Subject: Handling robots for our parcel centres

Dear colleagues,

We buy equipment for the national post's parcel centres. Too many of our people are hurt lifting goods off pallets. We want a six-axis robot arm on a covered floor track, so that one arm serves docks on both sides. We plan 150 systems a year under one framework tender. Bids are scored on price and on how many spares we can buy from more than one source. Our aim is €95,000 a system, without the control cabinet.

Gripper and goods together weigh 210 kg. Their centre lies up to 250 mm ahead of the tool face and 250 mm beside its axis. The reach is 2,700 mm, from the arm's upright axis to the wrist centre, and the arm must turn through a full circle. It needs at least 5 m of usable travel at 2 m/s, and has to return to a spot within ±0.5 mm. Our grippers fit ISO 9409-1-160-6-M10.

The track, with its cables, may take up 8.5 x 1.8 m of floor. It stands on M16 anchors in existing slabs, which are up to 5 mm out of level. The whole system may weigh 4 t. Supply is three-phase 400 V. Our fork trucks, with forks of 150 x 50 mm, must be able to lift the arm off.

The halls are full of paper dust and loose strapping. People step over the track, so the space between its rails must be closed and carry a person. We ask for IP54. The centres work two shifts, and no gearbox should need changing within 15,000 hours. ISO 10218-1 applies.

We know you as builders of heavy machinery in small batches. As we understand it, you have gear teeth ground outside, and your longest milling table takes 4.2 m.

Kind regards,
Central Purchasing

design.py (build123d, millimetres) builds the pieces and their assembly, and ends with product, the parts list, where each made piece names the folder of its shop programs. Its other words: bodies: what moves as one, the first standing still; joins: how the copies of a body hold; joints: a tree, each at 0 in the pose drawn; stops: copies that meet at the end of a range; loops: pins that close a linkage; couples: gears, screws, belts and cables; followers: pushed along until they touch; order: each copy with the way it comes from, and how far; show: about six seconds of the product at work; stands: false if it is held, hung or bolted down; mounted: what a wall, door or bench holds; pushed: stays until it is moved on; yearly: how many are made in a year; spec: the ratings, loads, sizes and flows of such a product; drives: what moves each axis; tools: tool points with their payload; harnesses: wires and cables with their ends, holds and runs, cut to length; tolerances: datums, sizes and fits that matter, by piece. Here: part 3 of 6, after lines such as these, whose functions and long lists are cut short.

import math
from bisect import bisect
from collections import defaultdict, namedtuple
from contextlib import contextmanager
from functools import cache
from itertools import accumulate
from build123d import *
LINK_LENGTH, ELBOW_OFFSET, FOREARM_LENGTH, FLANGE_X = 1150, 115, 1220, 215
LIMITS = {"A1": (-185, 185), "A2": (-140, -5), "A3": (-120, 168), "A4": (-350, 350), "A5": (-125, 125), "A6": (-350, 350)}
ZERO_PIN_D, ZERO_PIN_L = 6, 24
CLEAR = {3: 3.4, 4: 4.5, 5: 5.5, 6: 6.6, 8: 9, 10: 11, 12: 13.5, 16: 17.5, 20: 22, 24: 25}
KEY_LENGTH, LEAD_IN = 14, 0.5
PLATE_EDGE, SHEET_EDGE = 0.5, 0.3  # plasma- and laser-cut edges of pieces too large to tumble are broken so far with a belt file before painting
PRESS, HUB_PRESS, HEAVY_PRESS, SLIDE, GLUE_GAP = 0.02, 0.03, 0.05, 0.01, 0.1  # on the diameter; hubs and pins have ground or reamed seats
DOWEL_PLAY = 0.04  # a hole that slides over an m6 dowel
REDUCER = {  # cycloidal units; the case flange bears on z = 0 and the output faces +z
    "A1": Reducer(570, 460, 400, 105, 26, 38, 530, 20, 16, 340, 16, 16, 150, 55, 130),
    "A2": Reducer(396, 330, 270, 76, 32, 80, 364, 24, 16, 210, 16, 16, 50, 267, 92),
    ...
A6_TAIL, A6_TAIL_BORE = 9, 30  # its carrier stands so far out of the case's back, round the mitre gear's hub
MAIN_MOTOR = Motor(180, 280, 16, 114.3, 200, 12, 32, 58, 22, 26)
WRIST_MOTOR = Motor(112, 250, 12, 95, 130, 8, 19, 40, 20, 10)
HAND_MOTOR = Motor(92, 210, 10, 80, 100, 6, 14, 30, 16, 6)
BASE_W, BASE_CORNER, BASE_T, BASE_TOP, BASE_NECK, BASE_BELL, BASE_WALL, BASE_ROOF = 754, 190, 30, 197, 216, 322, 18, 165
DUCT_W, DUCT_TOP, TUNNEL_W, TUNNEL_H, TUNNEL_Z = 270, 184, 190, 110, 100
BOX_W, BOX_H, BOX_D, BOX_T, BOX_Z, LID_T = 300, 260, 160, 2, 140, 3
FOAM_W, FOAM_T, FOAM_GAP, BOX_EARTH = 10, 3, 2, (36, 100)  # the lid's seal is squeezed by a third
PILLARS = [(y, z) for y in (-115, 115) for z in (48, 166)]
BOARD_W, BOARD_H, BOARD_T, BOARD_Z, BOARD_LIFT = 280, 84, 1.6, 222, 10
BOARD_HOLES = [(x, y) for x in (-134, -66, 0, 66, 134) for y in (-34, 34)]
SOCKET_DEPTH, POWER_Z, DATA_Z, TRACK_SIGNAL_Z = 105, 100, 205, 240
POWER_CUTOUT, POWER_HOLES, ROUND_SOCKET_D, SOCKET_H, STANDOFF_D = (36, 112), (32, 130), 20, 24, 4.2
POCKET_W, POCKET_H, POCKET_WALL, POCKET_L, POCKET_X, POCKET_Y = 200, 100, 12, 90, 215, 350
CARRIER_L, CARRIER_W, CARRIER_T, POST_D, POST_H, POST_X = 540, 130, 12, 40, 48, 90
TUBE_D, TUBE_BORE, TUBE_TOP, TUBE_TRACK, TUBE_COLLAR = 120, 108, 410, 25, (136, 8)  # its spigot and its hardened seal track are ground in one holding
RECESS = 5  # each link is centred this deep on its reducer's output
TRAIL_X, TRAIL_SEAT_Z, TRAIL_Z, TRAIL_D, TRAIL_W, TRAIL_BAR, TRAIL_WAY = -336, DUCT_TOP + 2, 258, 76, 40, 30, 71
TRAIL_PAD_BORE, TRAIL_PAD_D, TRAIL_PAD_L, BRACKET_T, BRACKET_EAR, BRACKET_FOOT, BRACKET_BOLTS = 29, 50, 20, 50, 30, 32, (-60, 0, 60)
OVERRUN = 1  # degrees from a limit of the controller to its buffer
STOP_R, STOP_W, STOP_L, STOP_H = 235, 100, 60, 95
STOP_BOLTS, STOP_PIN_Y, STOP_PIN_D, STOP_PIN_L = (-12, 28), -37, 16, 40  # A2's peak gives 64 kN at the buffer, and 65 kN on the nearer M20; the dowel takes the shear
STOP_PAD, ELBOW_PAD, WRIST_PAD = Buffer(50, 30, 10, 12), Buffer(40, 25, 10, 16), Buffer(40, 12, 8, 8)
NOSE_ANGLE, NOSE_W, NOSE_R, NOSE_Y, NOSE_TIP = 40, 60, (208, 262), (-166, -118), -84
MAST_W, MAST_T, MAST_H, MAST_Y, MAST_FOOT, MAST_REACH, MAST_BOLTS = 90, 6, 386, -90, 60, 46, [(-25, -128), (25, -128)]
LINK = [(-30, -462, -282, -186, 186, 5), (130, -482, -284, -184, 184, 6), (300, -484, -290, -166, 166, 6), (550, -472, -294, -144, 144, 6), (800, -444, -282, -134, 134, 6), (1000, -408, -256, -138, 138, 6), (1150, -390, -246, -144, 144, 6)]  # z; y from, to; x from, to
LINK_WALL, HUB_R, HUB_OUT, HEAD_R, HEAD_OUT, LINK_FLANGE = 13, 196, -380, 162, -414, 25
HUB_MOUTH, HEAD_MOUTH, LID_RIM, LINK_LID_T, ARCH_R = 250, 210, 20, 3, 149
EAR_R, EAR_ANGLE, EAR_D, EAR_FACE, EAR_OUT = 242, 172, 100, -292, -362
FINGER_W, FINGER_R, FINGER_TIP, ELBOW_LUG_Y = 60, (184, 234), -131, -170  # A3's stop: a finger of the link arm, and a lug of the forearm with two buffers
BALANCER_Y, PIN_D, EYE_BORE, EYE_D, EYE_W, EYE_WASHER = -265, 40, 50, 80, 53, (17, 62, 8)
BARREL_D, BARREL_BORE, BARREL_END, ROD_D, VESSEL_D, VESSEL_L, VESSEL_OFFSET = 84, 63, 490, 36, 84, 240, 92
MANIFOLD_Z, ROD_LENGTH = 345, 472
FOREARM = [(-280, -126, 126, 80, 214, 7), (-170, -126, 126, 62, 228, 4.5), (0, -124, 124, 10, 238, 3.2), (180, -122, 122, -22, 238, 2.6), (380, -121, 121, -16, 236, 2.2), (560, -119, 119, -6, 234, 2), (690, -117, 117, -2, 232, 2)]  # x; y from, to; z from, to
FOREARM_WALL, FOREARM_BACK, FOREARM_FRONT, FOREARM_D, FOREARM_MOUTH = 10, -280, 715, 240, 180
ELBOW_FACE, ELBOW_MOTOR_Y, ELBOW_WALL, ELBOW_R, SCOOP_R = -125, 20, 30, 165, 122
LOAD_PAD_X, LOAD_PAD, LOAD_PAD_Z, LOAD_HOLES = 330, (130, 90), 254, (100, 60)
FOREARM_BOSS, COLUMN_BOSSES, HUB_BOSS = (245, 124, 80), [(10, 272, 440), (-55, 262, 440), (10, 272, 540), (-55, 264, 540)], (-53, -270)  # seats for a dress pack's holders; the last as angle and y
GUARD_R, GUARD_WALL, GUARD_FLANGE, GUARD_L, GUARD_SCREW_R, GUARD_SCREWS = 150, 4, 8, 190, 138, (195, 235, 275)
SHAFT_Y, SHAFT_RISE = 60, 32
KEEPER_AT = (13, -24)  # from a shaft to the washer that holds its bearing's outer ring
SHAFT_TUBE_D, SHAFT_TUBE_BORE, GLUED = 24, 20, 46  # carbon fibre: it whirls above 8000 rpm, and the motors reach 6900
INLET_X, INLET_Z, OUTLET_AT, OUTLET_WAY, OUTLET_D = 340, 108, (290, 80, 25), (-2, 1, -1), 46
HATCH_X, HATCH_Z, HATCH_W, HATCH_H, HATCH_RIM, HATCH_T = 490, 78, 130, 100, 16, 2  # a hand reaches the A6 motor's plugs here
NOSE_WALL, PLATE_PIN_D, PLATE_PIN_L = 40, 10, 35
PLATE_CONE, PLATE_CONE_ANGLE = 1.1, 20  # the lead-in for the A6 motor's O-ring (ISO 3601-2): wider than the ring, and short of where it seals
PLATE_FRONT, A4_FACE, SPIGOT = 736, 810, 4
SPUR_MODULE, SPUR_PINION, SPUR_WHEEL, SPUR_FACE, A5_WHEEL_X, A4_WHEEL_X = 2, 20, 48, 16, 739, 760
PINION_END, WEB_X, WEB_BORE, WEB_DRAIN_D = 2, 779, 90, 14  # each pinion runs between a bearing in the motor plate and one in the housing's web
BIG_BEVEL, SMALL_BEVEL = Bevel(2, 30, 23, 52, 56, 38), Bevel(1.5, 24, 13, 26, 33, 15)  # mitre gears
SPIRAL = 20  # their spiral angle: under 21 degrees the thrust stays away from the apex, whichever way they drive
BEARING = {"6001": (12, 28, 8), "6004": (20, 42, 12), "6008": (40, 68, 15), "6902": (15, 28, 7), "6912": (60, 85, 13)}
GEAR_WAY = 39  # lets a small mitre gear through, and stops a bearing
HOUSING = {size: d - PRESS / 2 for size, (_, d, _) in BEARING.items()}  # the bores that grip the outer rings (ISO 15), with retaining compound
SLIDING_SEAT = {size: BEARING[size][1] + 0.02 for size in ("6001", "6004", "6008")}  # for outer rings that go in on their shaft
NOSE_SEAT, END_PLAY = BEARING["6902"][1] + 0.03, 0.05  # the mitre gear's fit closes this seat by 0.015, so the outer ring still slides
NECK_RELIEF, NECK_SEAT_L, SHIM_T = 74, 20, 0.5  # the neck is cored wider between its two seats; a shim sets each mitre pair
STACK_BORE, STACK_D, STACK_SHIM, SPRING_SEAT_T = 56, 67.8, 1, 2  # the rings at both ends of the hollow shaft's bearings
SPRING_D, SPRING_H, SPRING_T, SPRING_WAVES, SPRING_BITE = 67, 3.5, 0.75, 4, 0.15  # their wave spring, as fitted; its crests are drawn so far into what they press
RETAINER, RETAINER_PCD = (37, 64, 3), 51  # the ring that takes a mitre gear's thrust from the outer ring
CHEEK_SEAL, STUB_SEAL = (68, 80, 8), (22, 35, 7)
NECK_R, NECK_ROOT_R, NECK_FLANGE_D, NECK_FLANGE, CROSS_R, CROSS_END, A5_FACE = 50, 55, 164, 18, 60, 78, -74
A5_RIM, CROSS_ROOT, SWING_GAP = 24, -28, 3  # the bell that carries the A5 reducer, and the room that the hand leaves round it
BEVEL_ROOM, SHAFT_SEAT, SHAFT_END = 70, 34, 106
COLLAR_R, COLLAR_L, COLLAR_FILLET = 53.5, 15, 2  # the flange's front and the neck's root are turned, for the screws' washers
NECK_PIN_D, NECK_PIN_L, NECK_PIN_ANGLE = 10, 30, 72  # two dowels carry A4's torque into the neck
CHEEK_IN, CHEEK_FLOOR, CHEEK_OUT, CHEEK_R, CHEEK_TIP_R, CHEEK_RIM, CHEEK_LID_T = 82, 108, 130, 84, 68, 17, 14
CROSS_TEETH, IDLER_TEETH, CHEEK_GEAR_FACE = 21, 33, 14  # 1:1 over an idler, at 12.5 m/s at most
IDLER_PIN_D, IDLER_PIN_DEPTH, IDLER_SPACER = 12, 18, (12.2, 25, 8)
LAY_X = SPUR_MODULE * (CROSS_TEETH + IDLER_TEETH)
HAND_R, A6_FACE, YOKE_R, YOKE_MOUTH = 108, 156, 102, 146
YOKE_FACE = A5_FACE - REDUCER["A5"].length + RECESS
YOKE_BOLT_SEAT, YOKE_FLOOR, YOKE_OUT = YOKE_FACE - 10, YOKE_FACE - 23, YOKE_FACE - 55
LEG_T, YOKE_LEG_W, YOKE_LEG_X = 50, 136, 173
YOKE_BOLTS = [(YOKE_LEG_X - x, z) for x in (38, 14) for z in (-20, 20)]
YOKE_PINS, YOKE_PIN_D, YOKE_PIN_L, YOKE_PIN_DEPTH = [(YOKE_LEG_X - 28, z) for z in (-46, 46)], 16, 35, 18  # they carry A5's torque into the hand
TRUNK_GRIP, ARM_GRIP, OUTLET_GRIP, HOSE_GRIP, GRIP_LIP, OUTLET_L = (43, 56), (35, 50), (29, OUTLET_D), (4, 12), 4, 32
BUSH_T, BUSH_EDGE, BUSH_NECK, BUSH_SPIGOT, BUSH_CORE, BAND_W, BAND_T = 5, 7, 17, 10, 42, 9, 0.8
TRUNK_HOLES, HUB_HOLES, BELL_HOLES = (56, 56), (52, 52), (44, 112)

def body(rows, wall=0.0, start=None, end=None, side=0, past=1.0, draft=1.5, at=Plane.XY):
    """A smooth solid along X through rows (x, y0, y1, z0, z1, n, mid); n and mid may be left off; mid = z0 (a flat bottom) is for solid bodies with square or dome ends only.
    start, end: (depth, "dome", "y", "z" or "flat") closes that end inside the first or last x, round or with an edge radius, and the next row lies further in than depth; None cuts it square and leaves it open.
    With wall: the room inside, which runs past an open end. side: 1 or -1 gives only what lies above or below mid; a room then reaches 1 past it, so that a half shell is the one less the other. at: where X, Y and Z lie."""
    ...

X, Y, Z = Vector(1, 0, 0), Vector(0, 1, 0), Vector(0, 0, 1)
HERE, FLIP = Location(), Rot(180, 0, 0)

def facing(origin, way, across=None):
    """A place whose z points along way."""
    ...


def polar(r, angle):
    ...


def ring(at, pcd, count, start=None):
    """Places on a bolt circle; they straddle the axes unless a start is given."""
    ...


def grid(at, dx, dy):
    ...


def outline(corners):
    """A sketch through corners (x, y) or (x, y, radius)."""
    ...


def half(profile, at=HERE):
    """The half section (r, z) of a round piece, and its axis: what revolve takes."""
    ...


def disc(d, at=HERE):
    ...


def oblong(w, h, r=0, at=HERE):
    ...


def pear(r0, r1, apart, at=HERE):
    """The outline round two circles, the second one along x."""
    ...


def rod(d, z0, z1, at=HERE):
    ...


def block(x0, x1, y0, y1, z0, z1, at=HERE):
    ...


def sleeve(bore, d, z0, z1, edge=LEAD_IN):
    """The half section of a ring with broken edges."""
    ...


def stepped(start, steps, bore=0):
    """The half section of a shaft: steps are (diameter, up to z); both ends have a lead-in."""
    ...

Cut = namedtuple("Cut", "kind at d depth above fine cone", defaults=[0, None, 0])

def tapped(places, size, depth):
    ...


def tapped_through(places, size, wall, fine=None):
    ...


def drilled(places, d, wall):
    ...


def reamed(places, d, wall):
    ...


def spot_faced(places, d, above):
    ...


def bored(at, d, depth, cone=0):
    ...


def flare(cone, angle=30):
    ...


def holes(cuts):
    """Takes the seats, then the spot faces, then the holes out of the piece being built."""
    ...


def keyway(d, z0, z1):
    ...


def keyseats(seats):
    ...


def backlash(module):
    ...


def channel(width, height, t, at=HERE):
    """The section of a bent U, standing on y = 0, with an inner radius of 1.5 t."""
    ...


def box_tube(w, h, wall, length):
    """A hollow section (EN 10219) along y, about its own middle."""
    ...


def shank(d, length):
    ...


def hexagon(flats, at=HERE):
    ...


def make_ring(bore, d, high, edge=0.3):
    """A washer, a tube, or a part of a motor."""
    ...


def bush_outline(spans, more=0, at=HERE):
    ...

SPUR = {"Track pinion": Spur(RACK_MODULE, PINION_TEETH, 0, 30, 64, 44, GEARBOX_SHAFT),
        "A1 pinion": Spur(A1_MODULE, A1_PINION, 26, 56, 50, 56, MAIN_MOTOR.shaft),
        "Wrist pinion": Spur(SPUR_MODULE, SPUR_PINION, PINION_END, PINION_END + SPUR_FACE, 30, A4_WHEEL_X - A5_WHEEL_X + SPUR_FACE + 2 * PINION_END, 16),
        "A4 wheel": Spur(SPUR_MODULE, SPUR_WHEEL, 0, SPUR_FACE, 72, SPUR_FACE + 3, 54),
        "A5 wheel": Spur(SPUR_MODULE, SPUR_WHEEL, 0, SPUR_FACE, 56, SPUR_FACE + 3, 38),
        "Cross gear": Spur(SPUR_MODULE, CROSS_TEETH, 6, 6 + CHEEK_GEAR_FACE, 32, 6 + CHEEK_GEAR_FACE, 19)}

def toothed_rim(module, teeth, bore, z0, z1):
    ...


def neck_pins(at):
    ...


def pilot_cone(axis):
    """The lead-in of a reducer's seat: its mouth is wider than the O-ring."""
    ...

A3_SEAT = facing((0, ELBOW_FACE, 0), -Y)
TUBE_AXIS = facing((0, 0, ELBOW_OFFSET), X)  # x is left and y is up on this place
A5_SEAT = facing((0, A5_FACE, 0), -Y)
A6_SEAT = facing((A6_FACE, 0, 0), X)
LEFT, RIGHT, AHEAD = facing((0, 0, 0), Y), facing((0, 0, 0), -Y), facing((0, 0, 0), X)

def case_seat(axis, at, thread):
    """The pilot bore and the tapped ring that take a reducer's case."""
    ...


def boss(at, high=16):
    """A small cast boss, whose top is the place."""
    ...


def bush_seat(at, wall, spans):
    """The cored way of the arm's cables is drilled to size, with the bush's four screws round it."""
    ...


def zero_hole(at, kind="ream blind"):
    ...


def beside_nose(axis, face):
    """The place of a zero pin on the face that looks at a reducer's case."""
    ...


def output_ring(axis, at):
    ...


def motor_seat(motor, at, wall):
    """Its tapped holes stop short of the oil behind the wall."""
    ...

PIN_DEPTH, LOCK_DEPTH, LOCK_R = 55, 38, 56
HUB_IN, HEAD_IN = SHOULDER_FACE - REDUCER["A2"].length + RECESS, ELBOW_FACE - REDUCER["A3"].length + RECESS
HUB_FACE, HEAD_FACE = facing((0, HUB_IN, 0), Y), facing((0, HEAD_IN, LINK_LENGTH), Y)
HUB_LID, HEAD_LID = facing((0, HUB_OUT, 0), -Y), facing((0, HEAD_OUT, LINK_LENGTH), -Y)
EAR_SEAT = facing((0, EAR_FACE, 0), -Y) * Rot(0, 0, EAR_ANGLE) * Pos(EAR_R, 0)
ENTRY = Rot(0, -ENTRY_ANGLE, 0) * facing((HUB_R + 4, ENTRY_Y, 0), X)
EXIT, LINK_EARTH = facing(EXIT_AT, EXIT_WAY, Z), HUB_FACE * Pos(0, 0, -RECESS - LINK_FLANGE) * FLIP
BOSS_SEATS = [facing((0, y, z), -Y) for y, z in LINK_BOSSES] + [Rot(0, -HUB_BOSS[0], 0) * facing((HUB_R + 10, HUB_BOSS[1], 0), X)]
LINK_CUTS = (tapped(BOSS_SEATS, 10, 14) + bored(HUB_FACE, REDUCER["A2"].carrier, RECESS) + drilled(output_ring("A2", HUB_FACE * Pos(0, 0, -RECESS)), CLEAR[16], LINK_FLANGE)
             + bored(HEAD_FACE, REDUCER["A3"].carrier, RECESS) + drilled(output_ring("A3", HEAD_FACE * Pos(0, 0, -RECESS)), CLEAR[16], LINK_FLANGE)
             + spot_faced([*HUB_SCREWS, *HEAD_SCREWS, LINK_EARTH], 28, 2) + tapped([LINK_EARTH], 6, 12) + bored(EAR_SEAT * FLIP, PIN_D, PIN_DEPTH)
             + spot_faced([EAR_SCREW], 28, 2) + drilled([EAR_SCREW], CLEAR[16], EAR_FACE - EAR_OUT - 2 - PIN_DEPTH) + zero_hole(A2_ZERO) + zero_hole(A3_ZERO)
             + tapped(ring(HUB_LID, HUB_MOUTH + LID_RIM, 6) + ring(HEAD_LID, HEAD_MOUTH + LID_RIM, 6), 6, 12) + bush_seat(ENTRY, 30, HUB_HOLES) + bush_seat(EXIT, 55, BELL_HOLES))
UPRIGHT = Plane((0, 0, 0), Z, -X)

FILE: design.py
@cache
def link_outside():
    hub, head = HUB_OUT - HUB_IN, HEAD_OUT - HEAD_IN
    with BuildPart() as part:
        add(body(LINK, at=UPRIGHT))
        revolve(*half([(0, 0), (HUB_R - 6, 0), (HUB_R, -12), (HUB_R, hub, 42), (0, hub)], HUB_FACE * Rot(0, 0, 90)))
        fillet([e for e in part.edges(Select.NEW) if (e @ 0.5).Z > 0], 70)
        revolve(*half([(0, 0), (HEAD_R - 4, 0), (HEAD_R, -4), (HEAD_R, head, 32), (0, head)], HEAD_FACE * Rot(0, 0, -90)))
        fillet(part.edges(Select.NEW), 3)
        extrude(pear(EAR_D / 2, 90, 120, EAR_SEAT * Rot(0, 0, 180)), EAR_FACE - EAR_OUT)
        nose = facing((0, NOSE_Y[1], 0), -Y) * Rot(0, 0, NOSE_ANGLE)
        extrude(oblong(NOSE_R[1] - HUB_R + 26, NOSE_W, 6, nose * Pos((NOSE_R[1] + HUB_R - 26) / 2, 0)), NOSE_Y[1] - NOSE_Y[0])
        extrude(oblong(NOSE_R[1] - NOSE_R[0], NOSE_W, 6, nose * Pos(sum(NOSE_R) / 2, 0)), NOSE_Y[1] - NOSE_TIP)
        low, high = LINK_LENGTH - FINGER_R[1], LINK_LENGTH - FINGER_R[0]
        finger = [(-290, low - 36), (HEAD_IN, low, 60), (FINGER_TIP, low, 6), (FINGER_TIP, high, 6), (HEAD_IN - 6, high, 12), (HEAD_IN - 6, high + 30), (-290, high + 30)]
        extrude(facing((-FINGER_W / 2, 0, 0), X) * outline(finger), FINGER_W)
        extrude(bush_outline(HUB_HOLES, 2, ENTRY), -16)
        extrude(bush_outline(BELL_HOLES, 3, EXIT), -46)
        for seat in BOSS_SEATS:
            boss(seat)
        revolve(*half([(0, 0), (ARCH_R, 0), (ARCH_R + 3, 120), (0, 120)], HUB_LID * Rot(0, 0, -90)), mode=Mode.SUBTRACT)
    return part.part


@cache
def link_room():
    with BuildPart() as part:
        add(body(LINK, LINK_WALL, at=UPRIGHT))
        add(block(-300, 300, -500, 0, -100, 60), mode=Mode.SUBTRACT)
        for face, turn, r, deep, mouth in ((HUB_FACE, 90, HUB_R, HUB_OUT - HUB_IN, HUB_MOUTH), (HEAD_FACE, -90, HEAD_R, HEAD_OUT - HEAD_IN, HEAD_MOUTH)):
            floor, at = -RECESS - LINK_FLANGE - 2, face * Rot(0, 0, turn)
            add(rod(2 * r - 56, deep - 120, 10, at), mode=Mode.SUBTRACT)
            revolve(*half([(0, floor), (r - 16, floor, 8), (r - 16, deep + 20, 26), (mouth / 2, deep + 20), (mouth / 2, deep - 10), (0, deep - 10)], at))
        add(rod(BUSH_CORE, -40, 10, ENTRY))
        add(rod(BUSH_CORE, -60, 10, EXIT))
        revolve(*half([(0, 38), (19, 38, 12), (21, 100), (0, 100)], EAR_SEAT * facing((0, 0, 35), -X)))  # cores the ear's root
    return part.part


@cache
def make_link_arm():
    with BuildPart() as part:
        add(link_outside())
        add(link_room(), mode=Mode.SUBTRACT)
        holes(LINK_CUTS)
    return part.part


A3_MOTOR_SEAT = facing((0, ELBOW_MOTOR_Y, 0), Y)
SHAFT_AXES = {"A4": TUBE_AXIS * Pos(SHAFT_Y, SHAFT_RISE), "A5": TUBE_AXIS * Pos(-SHAFT_Y, SHAFT_RISE)}
FOREARM_NOSE, BACK_WALL = TUBE_AXIS * Pos(0, 0, FOREARM_FRONT), 18
GUARD_SEATS = [A3_MOTOR_SEAT * Pos(*polar(GUARD_SCREW_R, -a)) for a in GUARD_SCREWS]
INLET = facing((INLET_X, -126, INLET_Z), -Y)
OUTLET, HATCH = facing(OUTLET_AT, OUTLET_WAY) * Pos(0, 0, -40) * FLIP, facing((HATCH_X, -128, HATCH_Z), -Y)
HATCH_SCREWS = grid(HERE, HATCH_W + HATCH_RIM - 4, HATCH_H + HATCH_RIM - 4)
ELBOW_PLUGS = grid(A3_MOTOR_SEAT, 0, 208)
PLATE_SCREWS, PLATE_PIN = ring(HERE, REDUCER["A4"].pcd, 2), Pos(REDUCER["A4"].pcd / 2, 0)
LUG_FLANKS = [A3_SEAT * Rot(0, 0, 180 + limit + s * OVERRUN) * Pos(0, s * (FINGER_W / 2 + ELBOW_PAD.length)) for limit, s in zip(LIMITS["A3"], (-1, 1))]
ELBOW_PADS = [at * facing((sum(FINGER_R) / 2, 0, ELBOW_PAD.d / 2 + 3), s * Y) for at, s in zip(LUG_FLANKS, (1, -1))]
ELBOW_CLIP = facing((0, -8, -ELBOW_R), -Z, -X)
FOREARM_CUTS = (tapped([ELBOW_CLIP], 6, 12) + tapped_through([facing(FOREARM_BOSS, Y)], 10, 18) + case_seat("A3", A3_SEAT, 30) + motor_seat(MAIN_MOTOR, A3_MOTOR_SEAT, ELBOW_WALL) + tapped(GUARD_SEATS, 6, 14) + tapped_through(ELBOW_PLUGS, 16, ELBOW_WALL, 1.5)
                + [c for axis in SHAFT_AXES.values() for at in [axis * Pos(0, 0, FOREARM_BACK) * FLIP] for c in bored(at, WRIST_MOTOR.pilot, BACK_WALL) + tapped(ring(at, WRIST_MOTOR.pcd, 4), 8, 16)]
                + bored(FOREARM_NOSE, FOREARM_MOUTH, 8) + tapped(ring(FOREARM_NOSE, REDUCER["A4"].pcd, REDUCER["A4"].count), 10, 29)
                + tapped([FOREARM_NOSE * at for at in PLATE_SCREWS], 8, 20) + [Cut("ream blind", FOREARM_NOSE * PLATE_PIN, PLATE_PIN_D + DOWEL_PLAY, 12)]
                + tapped(ELBOW_PADS, ELBOW_PAD.stud, 18) + tapped([HATCH * at for at in HATCH_SCREWS], 5, 10)
                + tapped(grid(Pos(LOAD_PAD_X, 0, LOAD_PAD_Z), *LOAD_HOLES), 10, 18) + bush_seat(INLET, 25, BELL_HOLES))


@cache
def forearm_outside():
    wide = ELBOW_MOTOR_Y - ELBOW_FACE
    with BuildPart() as part:
        add(body(FOREARM, draft=0))
        revolve(*half([(0, -48), (FOREARM_D / 2 - 8, -48), (FOREARM_D / 2, -36), (FOREARM_D / 2, 0), (0, 0)], FOREARM_NOSE * Rot(0, 0, 90)))
        revolve(*half([(0, 0), (ELBOW_R, 0), (ELBOW_R, -wide, 10), (0, -wide)], A3_SEAT * Rot(0, 0, -90)))
        extrude(oblong(*LOAD_PAD, 14, Pos(LOAD_PAD_X, 0, LOAD_PAD_Z)), -40)
        fillet(part.edges(Select.NEW), 10)
        extrude(bush_outline(BELL_HOLES, 3, INLET), -30)
        boss(facing(FOREARM_BOSS, Y))
        extrude(oblong(HATCH_W + 2 * HATCH_RIM, HATCH_H + 2 * HATCH_RIM, 12, HATCH), -85)
        corners = [(A3_SEAT.inverse() * at * Pos(r, 0)).position for at, radii in zip(LUG_FLANKS, (FINGER_R, FINGER_R[::-1])) for r in radii]
        extrude(facing((0, ELBOW_LUG_Y, 0), -Y) * outline([(p.X, p.Y, 3) for p in corners]), -85)
        revolve(*half([(0, 0), (SCOOP_R, 0), (SCOOP_R + 1, 70), (SCOOP_R + 34, 110), (0, 110)], A3_MOTOR_SEAT * Rot(0, 0, 90)), mode=Mode.SUBTRACT)
        add(rod(2 * GUARD_R + 6, 0, 110, A3_MOTOR_SEAT) & block(-200, 200, 0, 200, -200, -10), mode=Mode.SUBTRACT)
        add(rod(2 * ELBOW_R + 30, 0, 20, A3_SEAT), mode=Mode.SUBTRACT)
    return part.part


@cache
def forearm_room():
    wide = ELBOW_MOTOR_Y - ELBOW_FACE
    with BuildPart() as part:
        add(body(FOREARM, FOREARM_WALL, draft=0))
        add(block(FOREARM_BACK + BACK_WALL, FOREARM_FRONT - NOSE_WALL, -200, 200, -100, 300), mode=Mode.INTERSECT)
        revolve(*half([(0, 10), (ELBOW_R - 3, 10), (ELBOW_R - 3, -48), (SCOOP_R + 10, -52), (SCOOP_R + 10, -wide - 62), (SCOOP_R + 50, -wide - 110), (0, -wide - 110)], A3_SEAT * Rot(0, 0, -90)), mode=Mode.SUBTRACT)
        add(rod(2 * ELBOW_R - 7, -wide, -40, A3_SEAT) & block(-200, 200, -200, 200, -200, SCOOP_R + 8), mode=Mode.SUBTRACT)
        add(rod(2 * GUARD_R + 26, -10, 110, A3_MOTOR_SEAT) & block(-200, 200, 0, 200, -200, 0), mode=Mode.SUBTRACT)
        add(rod(OUTLET_D + 16, -40, 80, facing(OUTLET_AT, OUTLET_WAY)), mode=Mode.SUBTRACT)  # a sleeve for the grommet, which goes in through the hatch
        add(rod(FOREARM_MOUTH - 6, -NOSE_WALL - 6, 10, FOREARM_NOSE))
        extrude(oblong(HATCH_W, HATCH_H, 25, HATCH * Pos(0, 0, 10)), -85)
        for axis in SHAFT_AXES.values():
            add(rod(WRIST_MOTOR.pilot - 8, FOREARM_BACK - 10, FOREARM_BACK + BACK_WALL + 2, axis))
        add(rod(BUSH_CORE, -40, 10, INLET))
        add(rod(OUTLET_D, -60, 80, facing(OUTLET_AT, OUTLET_WAY)))
    return part.part


@cache
def elbow_room():
    floor, pilot = ELBOW_FACE - ELBOW_MOTOR_Y + ELBOW_WALL, REDUCER["A3"].pilot / 2 - 4
    with BuildPart() as part:  # the oil chamber of A3
        revolve(*half([(0, -38), (pilot, -38), (pilot, -44), (ELBOW_R - 25, -70), (ELBOW_R - 25, floor, 3), (MAIN_MOTOR.pilot / 2 - 4, floor), (MAIN_MOTOR.pilot / 2 - 4, floor - ELBOW_WALL - 10), (0, floor - ELBOW_WALL - 10)], A3_SEAT))
        add(block(-200, 200, -200, 200, SCOOP_R - 4, 200), mode=Mode.SUBTRACT)  # flat under the wrist's drive shafts
        add(rod(2 * pilot, -38, 10, A3_SEAT))
    return part.part


def make_forearm():
    with BuildPart() as part:
        add(forearm_outside())
        add(forearm_room(), mode=Mode.SUBTRACT)
        add(elbow_room(), mode=Mode.SUBTRACT)
        holes(FOREARM_CUTS)
    return part.part


NECK_BACK = A4_FACE + REDUCER["A4"].length - RECESS - FOREARM_LENGTH
NECK_FACE, CROSS_FACE = facing((NECK_BACK, 0, 0), -X), facing((0, SHAFT_END, 0), Y)
NECK_SCREWS = output_ring("A4", AHEAD * Pos(0, 0, NECK_BACK + RECESS + NECK_FLANGE))
NECK_BORE = ([Cut("ream blind", NECK_FACE * Pos(0, 0, -RECESS), SLIDING_SEAT["6008"], SPRING_H + SPRING_SEAT_T - BIG_BEVEL.back - NECK_BACK - RECESS)]
             + drilled([NECK_FACE * Pos(0, 0, -RECESS)], BEARING["6008"][1] - 4, -NECK_BACK - RECESS - 10))
A4_ZERO, NECK_PLUG = facing((NECK_BACK + 11, NECK_FLANGE_D / 2, 0), Y), facing((CROSS_R, 14, 0), X)
NECK_CUTS = (bored(NECK_FACE, REDUCER["A4"].carrier, RECESS) + drilled(output_ring("A4", NECK_FACE * Pos(0, 0, -RECESS)), CLEAR[10], NECK_FLANGE)
             + case_seat("A5", A5_SEAT, 16) + bored(CROSS_FACE, SLIDING_SEAT["6004"], SHAFT_END - SHAFT_SEAT) + bored(LEFT * Pos(0, 0, SHAFT_SEAT), GEAR_WAY, 3)
             + tapped(ring(CROSS_FACE, RETAINER_PCD, 4), 4, 9))
NECK_PINS = neck_pins(AHEAD * Pos(0, 0, NECK_BACK + RECESS + NECK_FLANGE))
NECK_SIDE_CUTS = reamed(NECK_PINS, NECK_PIN_D + SLIDE, NECK_FLANGE) + zero_hole(A4_ZERO) + tapped_through([NECK_PLUG], 10, CROSS_R - BEVEL_ROOM / 2 + 1, 1)
TRUNNION_D, TRUNNION_Y, SLEEVE_Y = BEARING["6912"][0] + PRESS / 2, SHAFT_END - BEARING["6912"][2], CROSS_END + 5


@cache
def neck_outside(stock=0):
    flange, trunnion, track = NECK_BACK + RECESS + NECK_FLANGE, TRUNNION_D / 2 + stock, CHEEK_SEAL[0] / 2
    cast = [(NECK_FLANGE_D / 2, flange + 1.5 * stock, 3), (NECK_ROOT_R, flange + 1.5 * stock, 3)]
    turned = [(NECK_FLANGE_D / 2, flange), (COLLAR_R, flange, COLLAR_FILLET), (COLLAR_R, flange + COLLAR_L, COLLAR_FILLET), (NECK_ROOT_R, flange + COLLAR_L + NECK_ROOT_R - COLLAR_R)]
    with BuildPart() as part:
        revolve(*half([(0, NECK_BACK), (NECK_FLANGE_D / 2, NECK_BACK), *(cast if stock else turned), (NECK_ROOT_R, -250), (NECK_R, -170), (NECK_R, 0), (0, 0)], AHEAD))
        revolve(*half([(0, A5_FACE), (REDUCER["A5"].flange / 2, A5_FACE), (REDUCER["A5"].flange / 2, A5_FACE + A5_RIM, 6), (CROSS_R, CROSS_ROOT, 20), (CROSS_R, CROSS_END, 10), (track, CROSS_END, 2), (track, SLEEVE_Y + stock),
                       (trunnion, SLEEVE_Y + stock), (trunnion, SHAFT_END - LEAD_IN), (trunnion - LEAD_IN, SHAFT_END), (0, SHAFT_END)], LEFT))
        fillet(part.edges(Select.NEW), 4)
    return part.part


def bevel_room():
    return rod(BEVEL_ROOM, A5_FACE - 10, SHAFT_SEAT - 1.5, LEFT)


def neck_relief():
    return rod(NECK_RELIEF, NECK_BACK + RECESS + NECK_SEAT_L, -BIG_BEVEL.back - NECK_SEAT_L, AHEAD)


def make_wrist_neck():
    with BuildPart() as part:
        add(neck_outside())
        add(bevel_room(), mode=Mode.SUBTRACT)
        for cut in NECK_BORE:
            holes([cut])
        add(neck_relief(), mode=Mode.SUBTRACT)
        holes(NECK_CUTS + NECK_SIDE_CUTS)
    return part.part


CHEEK_FACE, LAY_AXIS = LEFT * Pos(0, 0, CHEEK_OUT), LEFT * Pos(LAY_X, 0)
CHEEK_SCREWS = [Pos(*polar(CHEEK_R - 8.5, a)) for a in (90, 150, 210, 270)] + [Pos(LAY_X, 0) * Pos(*polar(CHEEK_TIP_R - 8.5, a)) for a in (-90, -30, 30, 90)]
YOKE_SEAT = facing((0, YOKE_FACE, 0), -Y)
LAY_FACE, IDLER_SEAT = LAY_AXIS * Pos(0, 0, SHAFT_END), LEFT * Pos(LAY_X / 2, 0, SHAFT_END)
CONE_TIP, CONE_RIM = Vector(78, 0, 16), Vector(142, 0, HAND_R)
# A5's two buffers stand 4 out of the hand's cone, and meet the neck
WRIST_PADS = [turn * facing(CONE_TIP + (CONE_RIM - CONE_TIP) * 0.45, (CONE_RIM - CONE_TIP).cross(Y), Y) * Pos(0, 0, 4 - WRIST_PAD.length) for turn in (HERE, FLIP)]
CHEEK_PLUG = Rot(0, -20, 0) * facing((0, (CHEEK_FLOOR + CHEEK_OUT) / 2, CHEEK_R), Z)
HAND_SIDE_CUTS = tapped(WRIST_PADS, WRIST_PAD.stud, 10) + tapped_through([CHEEK_PLUG], 10, CHEEK_RIM + 1, 1)
A6_FLOOR = A6_SEAT * Pos(0, 0, -REDUCER["A6"].depth - 1)
HAND_CUTS = (bored(A6_SEAT, REDUCER["A6"].pilot, REDUCER["A6"].depth + 1, pilot_cone("A6")) + tapped(ring(A6_SEAT, REDUCER["A6"].pcd, REDUCER["A6"].count), 8, 13)
             + bored(A6_FLOOR, REDUCER["A6"].carrier + 2, A6_TAIL) + bored(A6_FLOOR * Pos(0, 0, -A6_TAIL), 44, A6_FLOOR.position.X - A6_TAIL - LAY_X + 22)
             + bored(LAY_AXIS * Pos(0, 0, CHEEK_FLOOR), RETAINER[1] + 2, CHEEK_FLOOR - SHAFT_END) + tapped(ring(LAY_FACE, RETAINER_PCD, 4), 4, 9)
             + spot_faced([IDLER_SEAT], IDLER_SPACER[1] + 1, CHEEK_FLOOR - SHAFT_END) + [Cut("dowel", IDLER_SEAT, IDLER_PIN_D, IDLER_PIN_DEPTH)]
             + bored(LAY_FACE, SLIDING_SEAT["6004"], SHAFT_END - SHAFT_SEAT) + bored(LAY_AXIS * Pos(0, 0, SHAFT_SEAT), GEAR_WAY, SHAFT_SEAT - 12)
             + bored(LEFT * Pos(0, 0, CHEEK_FLOOR), HOUSING["6912"], CHEEK_FLOOR - TRUNNION_Y) + bored(LEFT * Pos(0, 0, TRUNNION_Y), CHEEK_SEAL[1], TRUNNION_Y - CHEEK_IN)
             + tapped([YOKE_SEAT * Pos(*p) for p in YOKE_BOLTS], 12, 22) + [Cut("dowel", YOKE_SEAT * Pos(*p), YOKE_PIN_D - HUB_PRESS, YOKE_PIN_DEPTH) for p in YOKE_PINS]
             + tapped([CHEEK_FACE * at for at in CHEEK_SCREWS], 5, 14))


def gear_room():
    return pear(CHEEK_R - CHEEK_RIM, CHEEK_TIP_R - CHEEK_RIM, LAY_X, CHEEK_FACE)


@cache
def hand_outside():
    swing = REDUCER["A5"].flange / 2 + SWING_GAP
    with BuildPart() as part:
        revolve(*half([(0, CONE_TIP.X), (CONE_TIP.Z, CONE_TIP.X, 10), (HAND_R, CONE_RIM.X, 6), (HAND_R, A6_FACE), (0, A6_FACE)], AHEAD * Rot(0, 0, 90)))
        extrude(pear(CHEEK_R, CHEEK_TIP_R, LAY_X, CHEEK_FACE), CHEEK_IN - CHEEK_OUT)
        add(rod(62, 0, CHEEK_IN + 2, LAY_AXIS))
        for side, x, wide, reach in ((LEFT, 124, 96, CHEEK_IN + 2), (RIGHT, YOKE_LEG_X - LEG_T / 2, YOKE_LEG_W, -YOKE_FACE)):
            extrude(oblong(LEG_T, wide, 12, side * Pos(x, 0, 52)), reach - 52)
        revolve(*half([(0, YOKE_FACE), (swing, YOKE_FACE), (swing, A5_FACE + A5_RIM + SWING_GAP, 8), (CROSS_R, CROSS_ROOT + SWING_GAP), (0, CROSS_ROOT + SWING_GAP)], LEFT * Rot(0, 0, 180)), mode=Mode.SUBTRACT)
        add([rod(WRIST_PAD.d + 4, 0, 20, at) for at in WRIST_PADS], mode=Mode.SUBTRACT)
        add(rod(REDUCER["A6"].flange + 4, 0, 40, A6_SEAT), mode=Mode.SUBTRACT)
        add(rod(REDUCER["A6"].flange + 2 * ZERO_PIN_D + 6, 10, 40, A6_SEAT), mode=Mode.SUBTRACT)  # the flange's zero pin passes here
    return part.part


def make_hand_housing():
    with BuildPart() as part:
        add(hand_outside())
        extrude(gear_room(), CHEEK_FLOOR - CHEEK_OUT, mode=Mode.SUBTRACT)
        holes(HAND_CUTS + HAND_SIDE_CUTS)
    return part.part


YOKE_LID = facing((0, YOKE_OUT, 0), -Y)
YOKE_SCREWS = output_ring("A5", facing((0, YOKE_FLOOR, 0), -Y))
YOKE_LEG_SCREWS = [facing((x, YOKE_BOLT_SEAT, z), -Y) for x, z in YOKE_BOLTS]
A5_ZERO = beside_nose("A5", YOKE_SEAT * FLIP)
YOKE_CUTS = (bored(YOKE_SEAT * FLIP, REDUCER["A5"].carrier, RECESS) + bored(YOKE_LID, YOKE_MOUTH, YOKE_FLOOR - YOKE_OUT)
             + drilled(YOKE_SCREWS, CLEAR[12], YOKE_FACE - RECESS - YOKE_FLOOR) + spot_faced(YOKE_LEG_SCREWS, 20, 40) + drilled(YOKE_LEG_SCREWS, CLEAR[12], YOKE_FACE - YOKE_BOLT_SEAT)
             + reamed([YOKE_SEAT * Pos(*p) * FLIP for p in YOKE_PINS], YOKE_PIN_D + DOWEL_PLAY, 42) + tapped([facing((0, YOKE_FLOOR, 0), -Y)], 6, 12) + zero_hole(A5_ZERO, "dowel"))


@cache
def yoke_outside():
    high = YOKE_FACE - YOKE_OUT
    with BuildPart() as part:
        legs = ((0, YOKE_R - 4, YOKE_LEG_X + 2, YOKE_LEG_W / 2 + 2), (16, YOKE_R - 6, YOKE_LEG_X, YOKE_LEG_W / 2), (high - 3, YOKE_R - 26, YOKE_LEG_X - 58, 52))
        loft([YOKE_SEAT * Pos(0, 0, z) * outline([(0, -root), (x, -tip, 20), (x, tip, 20), (0, root)]) for z, root, x, tip in legs], ruled=True)
        revolve(*half([(0, 0), (YOKE_R, 0), (YOKE_R - 2, high, 20), (0, high)], YOKE_SEAT * Rot(0, 0, 180)))
    return part.part


def make_wrist_yoke():
    with BuildPart() as part:
        add(yoke_outside())
        holes(YOKE_CUTS)
    return part.part


# ======== Fittings of the base ========

@cache
def make_fork_pocket():
    with BuildPart() as part:
        box_tube(POCKET_W, POCKET_H, POCKET_WALL, POCKET_L)
    return part.part


@cache
def make_pocket_carrier():
    with BuildPart() as part:
        extrude(oblong(CARRIER_L, CARRIER_W, 10), CARRIER_T)
        chamfer(part.edges().filter_by(Plane.XY), SHEET_EDGE)
        with Locations((-POST_X, 0), (POST_X, 0)):
            Hole(CLEAR[16] / 2)
    return part.part


POST = sleeve(CLEAR[16], POST_D, 0, POST_H)


@cache
def make_pocket_post():
    with BuildPart() as part:
        revolve(*half(POST))
    return part.part


BRACKET_GAP, BRACKET_AXIS = TRAIL_WAY + TRAIL_W / 2 + TRAIL_PAD_L, TRAIL_Z - TRAIL_SEAT_Z
BRACKET_END = BRACKET_GAP + BRACKET_EAR
BRACKET_SCREWS = [facing((x, BRACKET_FOOT - 17, BRACKET_T / 2), Y) for x in BRACKET_BOLTS]
BRACKET_CUTS = spot_faced(BRACKET_SCREWS, 26, 17) + drilled(BRACKET_SCREWS, CLEAR[16], BRACKET_FOOT - 17)
BRACKET_BORES = [Cut("ream", facing((x, BRACKET_AXIS, BRACKET_T / 2), X), d, BRACKET_EAR) for x, d in ((BRACKET_END, TRAIL_BAR + DOWEL_PLAY), (BRACKET_EAR - BRACKET_END, TRAIL_BAR - HUB_PRESS))]


def bracket_outline(stock=0):
    top = BRACKET_AXIS + TRAIL_PAD_D / 2 + 4
    side = [(BRACKET_END, -stock), (BRACKET_END, top, 4), (BRACKET_GAP, top, 4), (BRACKET_GAP, BRACKET_FOOT, 12)]
    return outline(side + [(-x, *rest) for x, *rest in side[::-1]])


def make_stop_bracket():
    with BuildPart() as part:
        extrude(bracket_outline(), BRACKET_T)
        holes(BRACKET_CUTS + BRACKET_BORES)
    return part.part


TRAILING_STOP = sleeve(TRAIL_BAR + 0.1, TRAIL_D, -TRAIL_W / 2, TRAIL_W / 2, 1)


def make_trailing_stop():
    with BuildPart() as part:
        revolve(*half(TRAILING_STOP))
    return part.part


TUBE_SPIGOT, TUBE_LENGTH = BASE_TOP - RECESS - BASE_ROOF, TUBE_TOP - BASE_ROOF


def cable_tube_profile(stock=0):
    seat, track, waist, collar, top = (TUBE_D + HEAVY_PRESS) / 2 + stock, TUBE_D / 2 + stock, TUBE_D / 2 + 1, TUBE_COLLAR[0] / 2, TUBE_SPIGOT + TUBE_COLLAR[1]
    bore, edge, end = TUBE_BORE / 2, 1.5, TUBE_LENGTH
    return [(bore, edge), (bore + edge, 0), (seat - edge - stock, 0), (seat, edge + stock), (seat, TUBE_SPIGOT), (collar, TUBE_SPIGOT), (collar, top), (waist, top),
            (waist, end - TUBE_TRACK), (track, end - TUBE_TRACK), (track, end - edge - stock), (track - edge - stock, end), (bore + edge, end), (bore, end - edge)]


def make_cable_tube():
    with BuildPart() as part:
        revolve(*half(cable_tube_profile()))
    return part.part


# Holes of the connector box as (across, up from the base face, diameter); those of its side wall count across from its floor.
BOX_FLOOR_HOLES = [(0, TUNNEL_Z, TRUNK_GRIP[1]), *((at.position.X, at.position.Y, CLEAR[5]) for at in grid(Pos(0, TUNNEL_Z), *TRUNK_HOLES)),
                   *((x, z, CLEAR[8]) for x, z in PILLARS), *((x, BOARD_Z + z, STANDOFF_D - PRESS) for x, z in BOARD_HOLES)]
BOX_SIDE_HOLES = [(*BOX_EARTH, CLEAR[6]), (SOCKET_DEPTH, DATA_Z, ROUND_SOCKET_D + 0.4), (SOCKET_DEPTH, TRACK_SIGNAL_Z, ROUND_SOCKET_D + 0.4),
                  *((SOCKET_DEPTH + s * POWER_HOLES[0] / 2, POWER_Z + t * POWER_HOLES[1] / 2, CLEAR[4]) for s in (-1, 1) for t in (-1, 1))]


def box_side(deep, z):
    return facing((BOX_W / 2, z, deep), X, -Z)


BOX_WALL, BOX_SEAM = BOX_D - FOAM_GAP, BOX_T + 0.3


def make_connector_box():
    corner = 2.5 * BOX_T
    with BuildPart() as part:  # its corners are closed with seam sealer, which is not drawn
        extrude(channel(BOX_W, BOX_WALL, BOX_T, facing((0, BOX_Z + BOX_H / 2 - corner, 0), -Y)), BOX_H - 2 * corner)
        extrude(channel(BOX_H, BOX_WALL, BOX_T, facing((corner - BOX_W / 2, BOX_Z, 0), X)), BOX_W - 2 * corner)
        for k, (out, wide) in enumerate(2 * [(BOX_W / 2, BOX_H / 2), (BOX_H / 2, BOX_W / 2)]):
            add(block(out - BOX_T, out, BOX_SEAM - wide, wide - BOX_SEAM, corner + 1, BOX_WALL, Pos(0, BOX_Z) * Rot(0, 0, 90 * k)))
        extrude(oblong(*POWER_CUTOUT, 2, box_side(SOCKET_DEPTH, POWER_Z)), -BOX_T, mode=Mode.SUBTRACT)
        holes([Cut("drill", Pos(x, z, BOX_T), d, BOX_T) for x, z, d in BOX_FLOOR_HOLES] + [Cut("drill", box_side(x, z), d, BOX_T) for x, z, d in BOX_SIDE_HOLES])
    return part.part


def box_rim(more):
    return oblong(BOX_W - BOX_T + more, BOX_H - BOX_T + more, 5, Pos(0, BOX_Z))

def make_lid_seal():
    with BuildPart() as part:
        extrude(box_rim(FOAM_W) - box_rim(-FOAM_W), -FOAM_T)
    return part.part


def make_box_lid():
    with BuildPart() as part:
        extrude(box_rim(FOAM_W), LID_T)
        chamfer(part.edges().filter_by(Plane.XY), SHEET_EDGE)
        with Locations(*PILLARS):
            Hole(CLEAR[8] / 2)
    return part.part


PILLAR_CUTS = tapped([Pos(0, 0, BOX_D - BOX_T)], 8, 16)


@cache
def make_lid_pillar():
    with BuildPart() as part:
        extrude(hexagon(13), BOX_D - BOX_T)
        revolve(*half([*shank(8, 14), (0, 0)]))
        holes(PILLAR_CUTS)
    return part.part


def make_resolver_board():
    with BuildPart() as part:
        extrude(oblong(BOARD_W, BOARD_H), BOARD_T)
        with Locations(*BOARD_HOLES):
            Hole(1.6)
    return part.part


def make_power_socket():
    w, h = POWER_CUTOUT
    with BuildPart() as part:  # heavy-duty bulkhead housing, size 24 B
        extrude(oblong(POWER_HOLES[0] + 12, POWER_HOLES[1] + 12, 4), 4)
        extrude(oblong(w + 7, h + 10, 5), SOCKET_H)
        extrude(oblong(w - 2, h - 2, 2), -10)
        with Locations(*grid(HERE, *POWER_HOLES)):
            Hole(CLEAR[4] / 2, 4)
    return part.part


@cache
def make_round_socket():
    with BuildPart() as part:
        revolve(*half([*shank(ROUND_SOCKET_D, 12), (13.5, 0), (13.5, 4), (11.5, 4), (11.5, SOCKET_H), (0, SOCKET_H)]))
    return part.part


# ======== Fittings of the column, link arm and forearm ========

MAST_CUTS = tapped_through(grid(Pos(0, 0, MAST_H), *TRUNK_HOLES), 5, MAST_T)


def make_cable_mast():
    t, r, y = MAST_T, 1.5 * MAST_T, MAST_Y
    side = [(y - MAST_FOOT, 0), (y, 0, r + t), (y, MAST_H - t, r), (MAST_REACH, MAST_H - t), (MAST_REACH, MAST_H), (y - t, MAST_H, r + t), (y - t, t, r), (y - MAST_FOOT, t)]
    with BuildPart() as part:
        extrude(facing((-MAST_W / 2, 0, 0), X) * outline(side), MAST_W)
        holes(drilled([Pos(0, 0, MAST_H)], TRUNK_GRIP[1], t) + drilled([Pos(*p, t) for p in MAST_BOLTS], CLEAR[8], t) + MAST_CUTS)
    return part.part


STOP_SINK = 35
STOP_SCREWS = [Pos(0, y, STOP_H - STOP_SINK) for y in STOP_BOLTS]
PAD_SEAT = facing((0, -STOP_W / 2, STOP_H - STOP_PAD.d / 2), -Y)
STOP_CUTS = (spot_faced(STOP_SCREWS, 32, STOP_SINK) + drilled(STOP_SCREWS, CLEAR[20], STOP_H - STOP_SINK) + tapped([PAD_SEAT], STOP_PAD.stud, 14)
             + [Cut("dowel", Pos(0, STOP_PIN_Y) * FLIP, STOP_PIN_D + DOWEL_PLAY, STOP_PIN_L / 2 + 2)])


@cache
def make_stop_block():
    with BuildPart() as part:
        extrude(oblong(STOP_L, STOP_W), STOP_H)
        holes(STOP_CUTS)
    return part.part


PIN_START, JOURNAL = 1 - PIN_DEPTH, (EYE_BORE - 0.05, EYE_W + 1)
PIN_STEPS, EAR_PIN_STEPS = [(PIN_D + HEAVY_PRESS, 0), JOURNAL], [(PIN_D - 2 * SLIDE, 0), JOURNAL, (EYE_WASHER[1], EYE_W + 9)]
PIN_CUTS = tapped([Pos(0, 0, JOURNAL[1])], 16, 30) + [Cut("ream blind", facing((0, PIN_D / 2 + 0.1, -LOCK_DEPTH), Y), 9, 6)]
EAR_PIN_CUTS = tapped([Pos(0, 0, PIN_START) * FLIP], 16, 30)


@cache
def make_balancer_pin():
    with BuildPart() as part:
        revolve(*half(stepped(PIN_START, PIN_STEPS)))
        holes(PIN_CUTS)
    return part.part


def make_ear_pin():
    with BuildPart() as part:
        revolve(*half(stepped(PIN_START, EAR_PIN_STEPS)))
        holes(EAR_PIN_CUTS)
    return part.part


def balancer_eye():
    add(rod(EYE_D, -EYE_W / 2, EYE_W / 2, LEFT))
    add(rod(EYE_BORE, -EYE_W, EYE_W, LEFT), mode=Mode.SUBTRACT)


VESSEL_SEATS = [Pos(s * VESSEL_OFFSET, 0, MANIFOLD_Z) * FLIP for s in (-1, 1)]
MANIFOLD_CUTS = tapped(VESSEL_SEATS, 20, 18)


def make_balancer_barrel():
    r = BARREL_D / 2
    with BuildPart() as part:  # along z from its rear pivot
        revolve(*half([(0, 30), (24, 30), (24, 66), (r, 70), (r, BARREL_END - 50), (r + 4, BARREL_END - 50), (r + 4, BARREL_END - 14), (30, BARREL_END - 12), (30, BARREL_END), (0, BARREL_END)]))
        extrude(oblong(2 * VESSEL_OFFSET + 44, 56, 10, Pos(0, 0, MANIFOLD_Z)), 36)
        add(rod(44, 20, 44, facing((VESSEL_OFFSET - 12, 0, MANIFOLD_Z + 24), -Y)))  # pressure gauge
        balancer_eye()
        revolve(*half([(0, 78), (BARREL_BORE / 2, 78), (BARREL_BORE / 2, BARREL_END - 40), (ROD_D / 2 + 0.05, BARREL_END - 40), (ROD_D / 2 + 0.05, BARREL_END), (0, BARREL_END)]), mode=Mode.SUBTRACT)
        holes(MANIFOLD_CUTS)
    return part.part


def make_balancer_rod():
    with BuildPart() as part:
        revolve(*half(stepped(-ROD_LENGTH, [(BARREL_BORE - 0.1, 30 - ROD_LENGTH), (ROD_D, -60), (48, -30)])))
        balancer_eye()
    return part.part


@cache
def make_accumulator():
    r = VESSEL_D / 2
    with BuildPart() as part:
        revolve(*half([*shank(20, 16), (16, 0), (16, 14), (r, 14, 20), (r, VESSEL_L, 20), (10, VESSEL_L), (10, VESSEL_L + 16), (0, VESSEL_L + 16)]))
    return part.part


def link_lid(mouth):
    extrude(disc(mouth + 2 * LID_RIM), LINK_LID_T)
    holes(drilled(ring(Pos(0, 0, LINK_LID_T), mouth + LID_RIM, 6), CLEAR[6], LINK_LID_T))


def make_shoulder_lid():
    with BuildPart() as part:
        link_lid(HUB_MOUTH)
    return part.part


def make_elbow_lid():
    with BuildPart() as part:
        link_lid(HEAD_MOUTH)
    return part.part


def make_hatch_lid():
    with BuildPart() as part:
        extrude(oblong(HATCH_W + 2 * HATCH_RIM, HATCH_H + 2 * HATCH_RIM, 12), HATCH_T)
        holes(drilled([Pos(0, 0, HATCH_T) * at for at in HATCH_SCREWS], CLEAR[5], HATCH_T))
    return part.part


GUIDE_LIFT, GUIDE_T, GUIDE_SEAT = 12.5, 3, 6


def make_cable_guide():
    r = REDUCER["A3"]
    feet = ring(HERE, r.pcd, 4, 0)
    with BuildPart() as part:  # a smooth cheek over the screw heads: with the link's head it makes a drum for the elbow's loop
        revolve(*half([(r.pilot / 2 + 0.5, GUIDE_LIFT), (r.flange / 2, GUIDE_LIFT), (r.flange / 2, GUIDE_LIFT + GUIDE_T, 2), (r.pilot / 2 + 0.5, GUIDE_LIFT + GUIDE_T)]))
        add([rod(20, 0, GUIDE_LIFT, at) for at in feet])
        seats = [at * Pos(0, 0, GUIDE_SEAT) for at in feet]
        holes(spot_faced(seats, 12, GUIDE_LIFT) + drilled(seats, CLEAR[6], GUIDE_SEAT))
    return part.part


def make_motor_guard():
    r, clear = GUARD_R, FOREARM[0][2] - ELBOW_MOTOR_Y + 6
    with BuildPart() as part:  # y points down
        revolve(*half([(SCOOP_R + 7, 0), (r, 0), (r, GUARD_L - 30, 40), (r - 2.5, GUARD_L), (r - 2.5 - GUARD_WALL, GUARD_L), (r - GUARD_WALL, GUARD_L - 30, 40), (r - GUARD_WALL, GUARD_FLANGE), (SCOOP_R + 7, GUARD_FLANGE)]))
        add(block(-200, 200, -200, 12, 0, clear), mode=Mode.SUBTRACT)  # room for the forearm
        add(block(36, 200, -200, 200, 0, clear), mode=Mode.SUBTRACT)  # the cables' way in
        with Locations(*[polar(GUARD_SCREW_R, -a) for a in GUARD_SCREWS]):
            Hole(CLEAR[6] / 2, GUARD_FLANGE)
    return part.part


# ======== The wrist's drive: each shaft lies along z, with its keys on +x ========

# A motor's keyed shaft slides into its coupling, so that the motor comes off by itself. socket: the length that takes a glued tube.
Coupling = namedtuple("Coupling", "bore d length socket")
COUPLING = {"Shaft coupling": Coupling(WRIST_MOTOR.shaft, 32, 90, GLUED), "Hand coupling": Coupling(HAND_MOTOR.shaft, 24, 52, 0)}


def coupling_profile(name, stock=0):
    c, r = COUPLING[name], (SHAFT_TUBE_D + GLUE_GAP) / 2
    profile = sleeve(c.bore + SLIDE - 2 * stock, c.d, 0, c.length)
    if c.socket:
        profile[-2:] = [(r + LEAD_IN, c.length), (r, c.length - LEAD_IN), (r, c.length - c.socket), (profile[0][0], c.length - c.socket)]
    return profile


@cache
def make_coupling(name):
    with BuildPart() as part:
        revolve(*half(coupling_profile(name)))
        keyway(COUPLING[name].bore, 0, COUPLING[name].length)
    return part.part


def bevel_seat(b):
    """Where a mitre gear's bore begins, from its apex."""
    return b.back - 20


SHAFT_TUBE_X, SHAFT_TUBE_END, PINION_X = FOREARM_BACK + 2 + COUPLING["Shaft coupling"].length - GLUED, PLATE_FRONT - 55, A5_WHEEL_X - PINION_END
HAND_MOTOR_X, WEB_FRONT = FOREARM_FRONT - SPIGOT, WEB_X + BEARING["6001"][2]
BIG_BACK, SMALL_BACK = FOREARM_LENGTH - BIG_BEVEL.back, FOREARM_LENGTH - SMALL_BEVEL.back
HOLLOW_END, REAR_BEARING_X = FOREARM_LENGTH - bevel_seat(BIG_BEVEL), A4_FACE + REDUCER["A4"].length + STACK_SHIM  # spring and tooth thrust both press the shaft back onto the shim
NOSE_BEARING_X = HOLLOW_END - END_PLAY - BEARING["6902"][2]  # the large mitre gear's lip shuts its outer ring in
NOSE_SPACER = (15.1, 18, SMALL_BACK - HOLLOW_END + END_PLAY)  # it sets the small mitre gear, and takes its thrust to the inner ring
Shaft = namedtuple("Shaft", "start steps bore keys")
SHAFT = {
    "Shaft stub": Shaft(SHAFT_TUBE_END - GLUED, [(SHAFT_TUBE_BORE - GLUE_GAP, SHAFT_TUBE_END), (SHAFT_TUBE_D, PLATE_FRONT - 26), (STUB_SEAL[0], PLATE_FRONT - 12), (20 + PRESS / 2, PINION_X), (16, WEB_X), (12 + PRESS / 2, WEB_FRONT)], 0, [(16, PINION_X + SPUR["Wrist pinion"].length / 2)]),
    "Hollow shaft": Shaft(A5_WHEEL_X, [(38, A5_WHEEL_X + SPUR["A5 wheel"].length), (39, REAR_BEARING_X), (40 + PRESS / 2, REAR_BEARING_X + 15), (46, BIG_BACK - 15), (40 + PRESS / 2, BIG_BACK), (38, HOLLOW_END)], 26, [(38, A5_WHEEL_X + 9.5), (38, BIG_BACK + 7.5)]),
    "Inner shaft": Shaft(HAND_MOTOR_X + HAND_MOTOR.reach + 2, [(14 + SLIDE + HUB_PRESS, HAND_MOTOR_X + 2 + COUPLING["Hand coupling"].length), (17, NOSE_BEARING_X), (15 + PRESS / 2, SMALL_BACK + 20)], 0, [(14, HAND_MOTOR_X + HAND_MOTOR.reach + 13), (15, SMALL_BACK + 9.5)]),
    "Cross shaft": Shaft(bevel_seat(SMALL_BEVEL), [(15, SMALL_BEVEL.back + SHIM_T), (20 + PRESS / 2, SHAFT_SEAT + 12), (25, SHAFT_END - 12), (20 + PRESS / 2, SHAFT_END + 1), (19, SHAFT_END + 1 + SPUR["Cross gear"].length)], 0, [(15, SMALL_BEVEL.back - 9.5), (19, SHAFT_END + 11)])}


def shaft_profile(s, stock=0):
    profile = stepped(s.start, s.steps, s.bore)
    if s.bore:  # the seat of the inner shaft's bearing
        seat = NOSE_SEAT / 2 - stock
        profile[-1:] = [(seat + 0.3, HOLLOW_END), (seat, HOLLOW_END - 0.3), (seat, NOSE_BEARING_X), (s.bore / 2, NOSE_BEARING_X)]
    return profile


@cache
def make_shaft(name):
    with BuildPart() as part:
        revolve(*half(shaft_profile(SHAFT[name])))
        keyseats(SHAFT[name].keys)
    return part.part


def make_shaft_tube():
    return make_ring(SHAFT_TUBE_BORE, SHAFT_TUBE_D, SHAFT_TUBE_END - SHAFT_TUBE_X)


def make_wave_spring():
    swing, count = (SPRING_H - SPRING_T) / 2 + SPRING_BITE, 12 * SPRING_WAVES
    middle = lambda k: SPRING_H / 2 + swing * math.sin(2 * math.pi * SPRING_WAVES * k / count)
    with BuildPart() as part:  # one turn of flat wire, with a gap
        loft([Rot(0, 0, 360 * k / count) * half(sleeve(STACK_BORE + 2, SPRING_D, middle(k) - SPRING_T / 2, middle(k) + SPRING_T / 2, 0))[0] for k in range(count)])
    return part.part


SPRING_SEAT_RIM = SPRING_SEAT_T - 0.12  # the drilled floor lies a little short of the reamed depth
SPRING_SEAT = [(STACK_BORE / 2, 0), (STACK_D / 2 - 0.3, 0), (STACK_D / 2, 0.3), (STACK_D / 2, SPRING_SEAT_RIM),
               *((r, SPRING_SEAT_RIM + 2 * math.tan(math.radians(31))) for r in (STACK_D / 2 - 2, STACK_BORE / 2))]


def make_spring_seat():
    with BuildPart() as part:  # its cone lies in the floor of the neck's bore, and gives the spring a flat face
        revolve(*half(SPRING_SEAT))
    return part.part


@cache
def make_mitre_gear(b, hand=1):
    """Its apex is the origin, and its hub lies toward +z; hand: 1 for a right-hand spiral, -1 for its mate."""
    m, heel = b.module, b.module * b.teeth / 2
    near, root = b.toe / heel, 1.25 * m / math.sqrt(2)
    flank = [(-1.4 * m, 1.02 * m), (-0.5 * m, 0.88 * m), (0, math.pi * m / 4 - backlash(m)), (0.5 * m, 0.53 * m), (m, 0.29 * m)]
    tooth = outline(flank + [(x, -y) for x, y in flank[::-1]])
    wound = lambda k: Rot(0, 0, hand * math.degrees(math.sqrt(2) * math.tan(math.radians(SPIRAL)) * math.log(2 * k / (1 + near))))
    ends = [wound(k) * facing((k * heel, 0, k * heel), X + Z, X - Z) * outline([(k * v.X, k * v.Y) for v in (e @ 0 for e in tooth.outer_wire().order_edges())]) for k in (near + 0.004, (1 + near) / 2, 0.996)]
    seat = (b.bore - HUB_PRESS) / 2
    mouth, lip, floor = min(seat, 15), SHAFT["Hollow shaft"].bore / 2, bevel_seat(b)
    inside = [(seat, b.back), (seat, floor), (lip, floor), (lip, floor - 2), (mouth, floor - 2)] if mouth < seat else [(mouth, b.back)]
    front, rim = near * (heel + root), heel + root
    with BuildPart() as part:
        revolve(*half([(mouth, front), (near * (heel - root), front), (heel - root, rim), (heel - root - 2, rim + 2), (b.hub / 2, rim + 2), (b.hub / 2, b.back), *inside]))
        one = Solid.make_loft([f.outer_wire() for f in ends])
        add([Rot(0, 0, 360 * k / b.teeth) * one for k in range(b.teeth)])
        keyway(b.bore, b.back - 17, b.back)
    return part.part


IDLER_Y, IDLER_BEARING = IDLER_SPACER[2], BEARING["6004"][2]
IDLER_PIN = (1 - IDLER_PIN_DEPTH, [(IDLER_PIN_D + HUB_PRESS, IDLER_Y), (20 + PRESS / 2, IDLER_Y + IDLER_BEARING), (25, IDLER_Y + IDLER_BEARING + 3)])  # the gear cover lies just over its head


def idler_bore(stock=0):
    seat = HOUSING["6004"] / 2 - stock
    return [(RETAINER[0] / 2, CHEEK_GEAR_FACE), (RETAINER[0] / 2, IDLER_BEARING), (seat, IDLER_BEARING), (seat, LEAD_IN), (seat + LEAD_IN, 0)]


def make_idler_gear():
    with BuildPart() as part:
        toothed_rim(SPUR_MODULE, IDLER_TEETH, RETAINER[0] - 2, 0, CHEEK_GEAR_FACE)
        revolve(*half([(0, 0), (0, CHEEK_GEAR_FACE), *idler_bore()]), mode=Mode.SUBTRACT)
    return part.part


def make_idler_pin():
    with BuildPart() as part:
        revolve(*half(stepped(*IDLER_PIN)))
    return part.part


@cache
def make_bearing_retainer():
    bore, d, t = RETAINER
    with BuildPart() as part:
        extrude(disc(d) - disc(bore), t)
        holes(drilled(ring(Pos(0, 0, t), RETAINER_PCD, 4), CLEAR[4], t))
    return part.part


PLATE_FACE = Pos(0, 0, PLATE_FRONT)
MOTOR_PLATE = [(30, HAND_MOTOR_X + 4), (HAND_MOTOR.pilot / 2, HAND_MOTOR_X + 4), (HAND_MOTOR.pilot / 2, HAND_MOTOR_X + PLATE_CONE), (HAND_MOTOR.pilot / 2 + flare(PLATE_CONE, PLATE_CONE_ANGLE), HAND_MOTOR_X),
               *stepped(HAND_MOTOR_X, [(FOREARM_MOUTH - 0.2, FOREARM_FRONT), (FOREARM_D, PLATE_FRONT - SPIGOT), (REDUCER["A4"].pilot - 0.06, PLATE_FRONT)], 60)[1:]]
KEEPERS = [PLATE_FACE * Pos(s * (SHAFT_Y + KEEPER_AT[0]), SHAFT_RISE + KEEPER_AT[1]) for s in (-1, 1)]
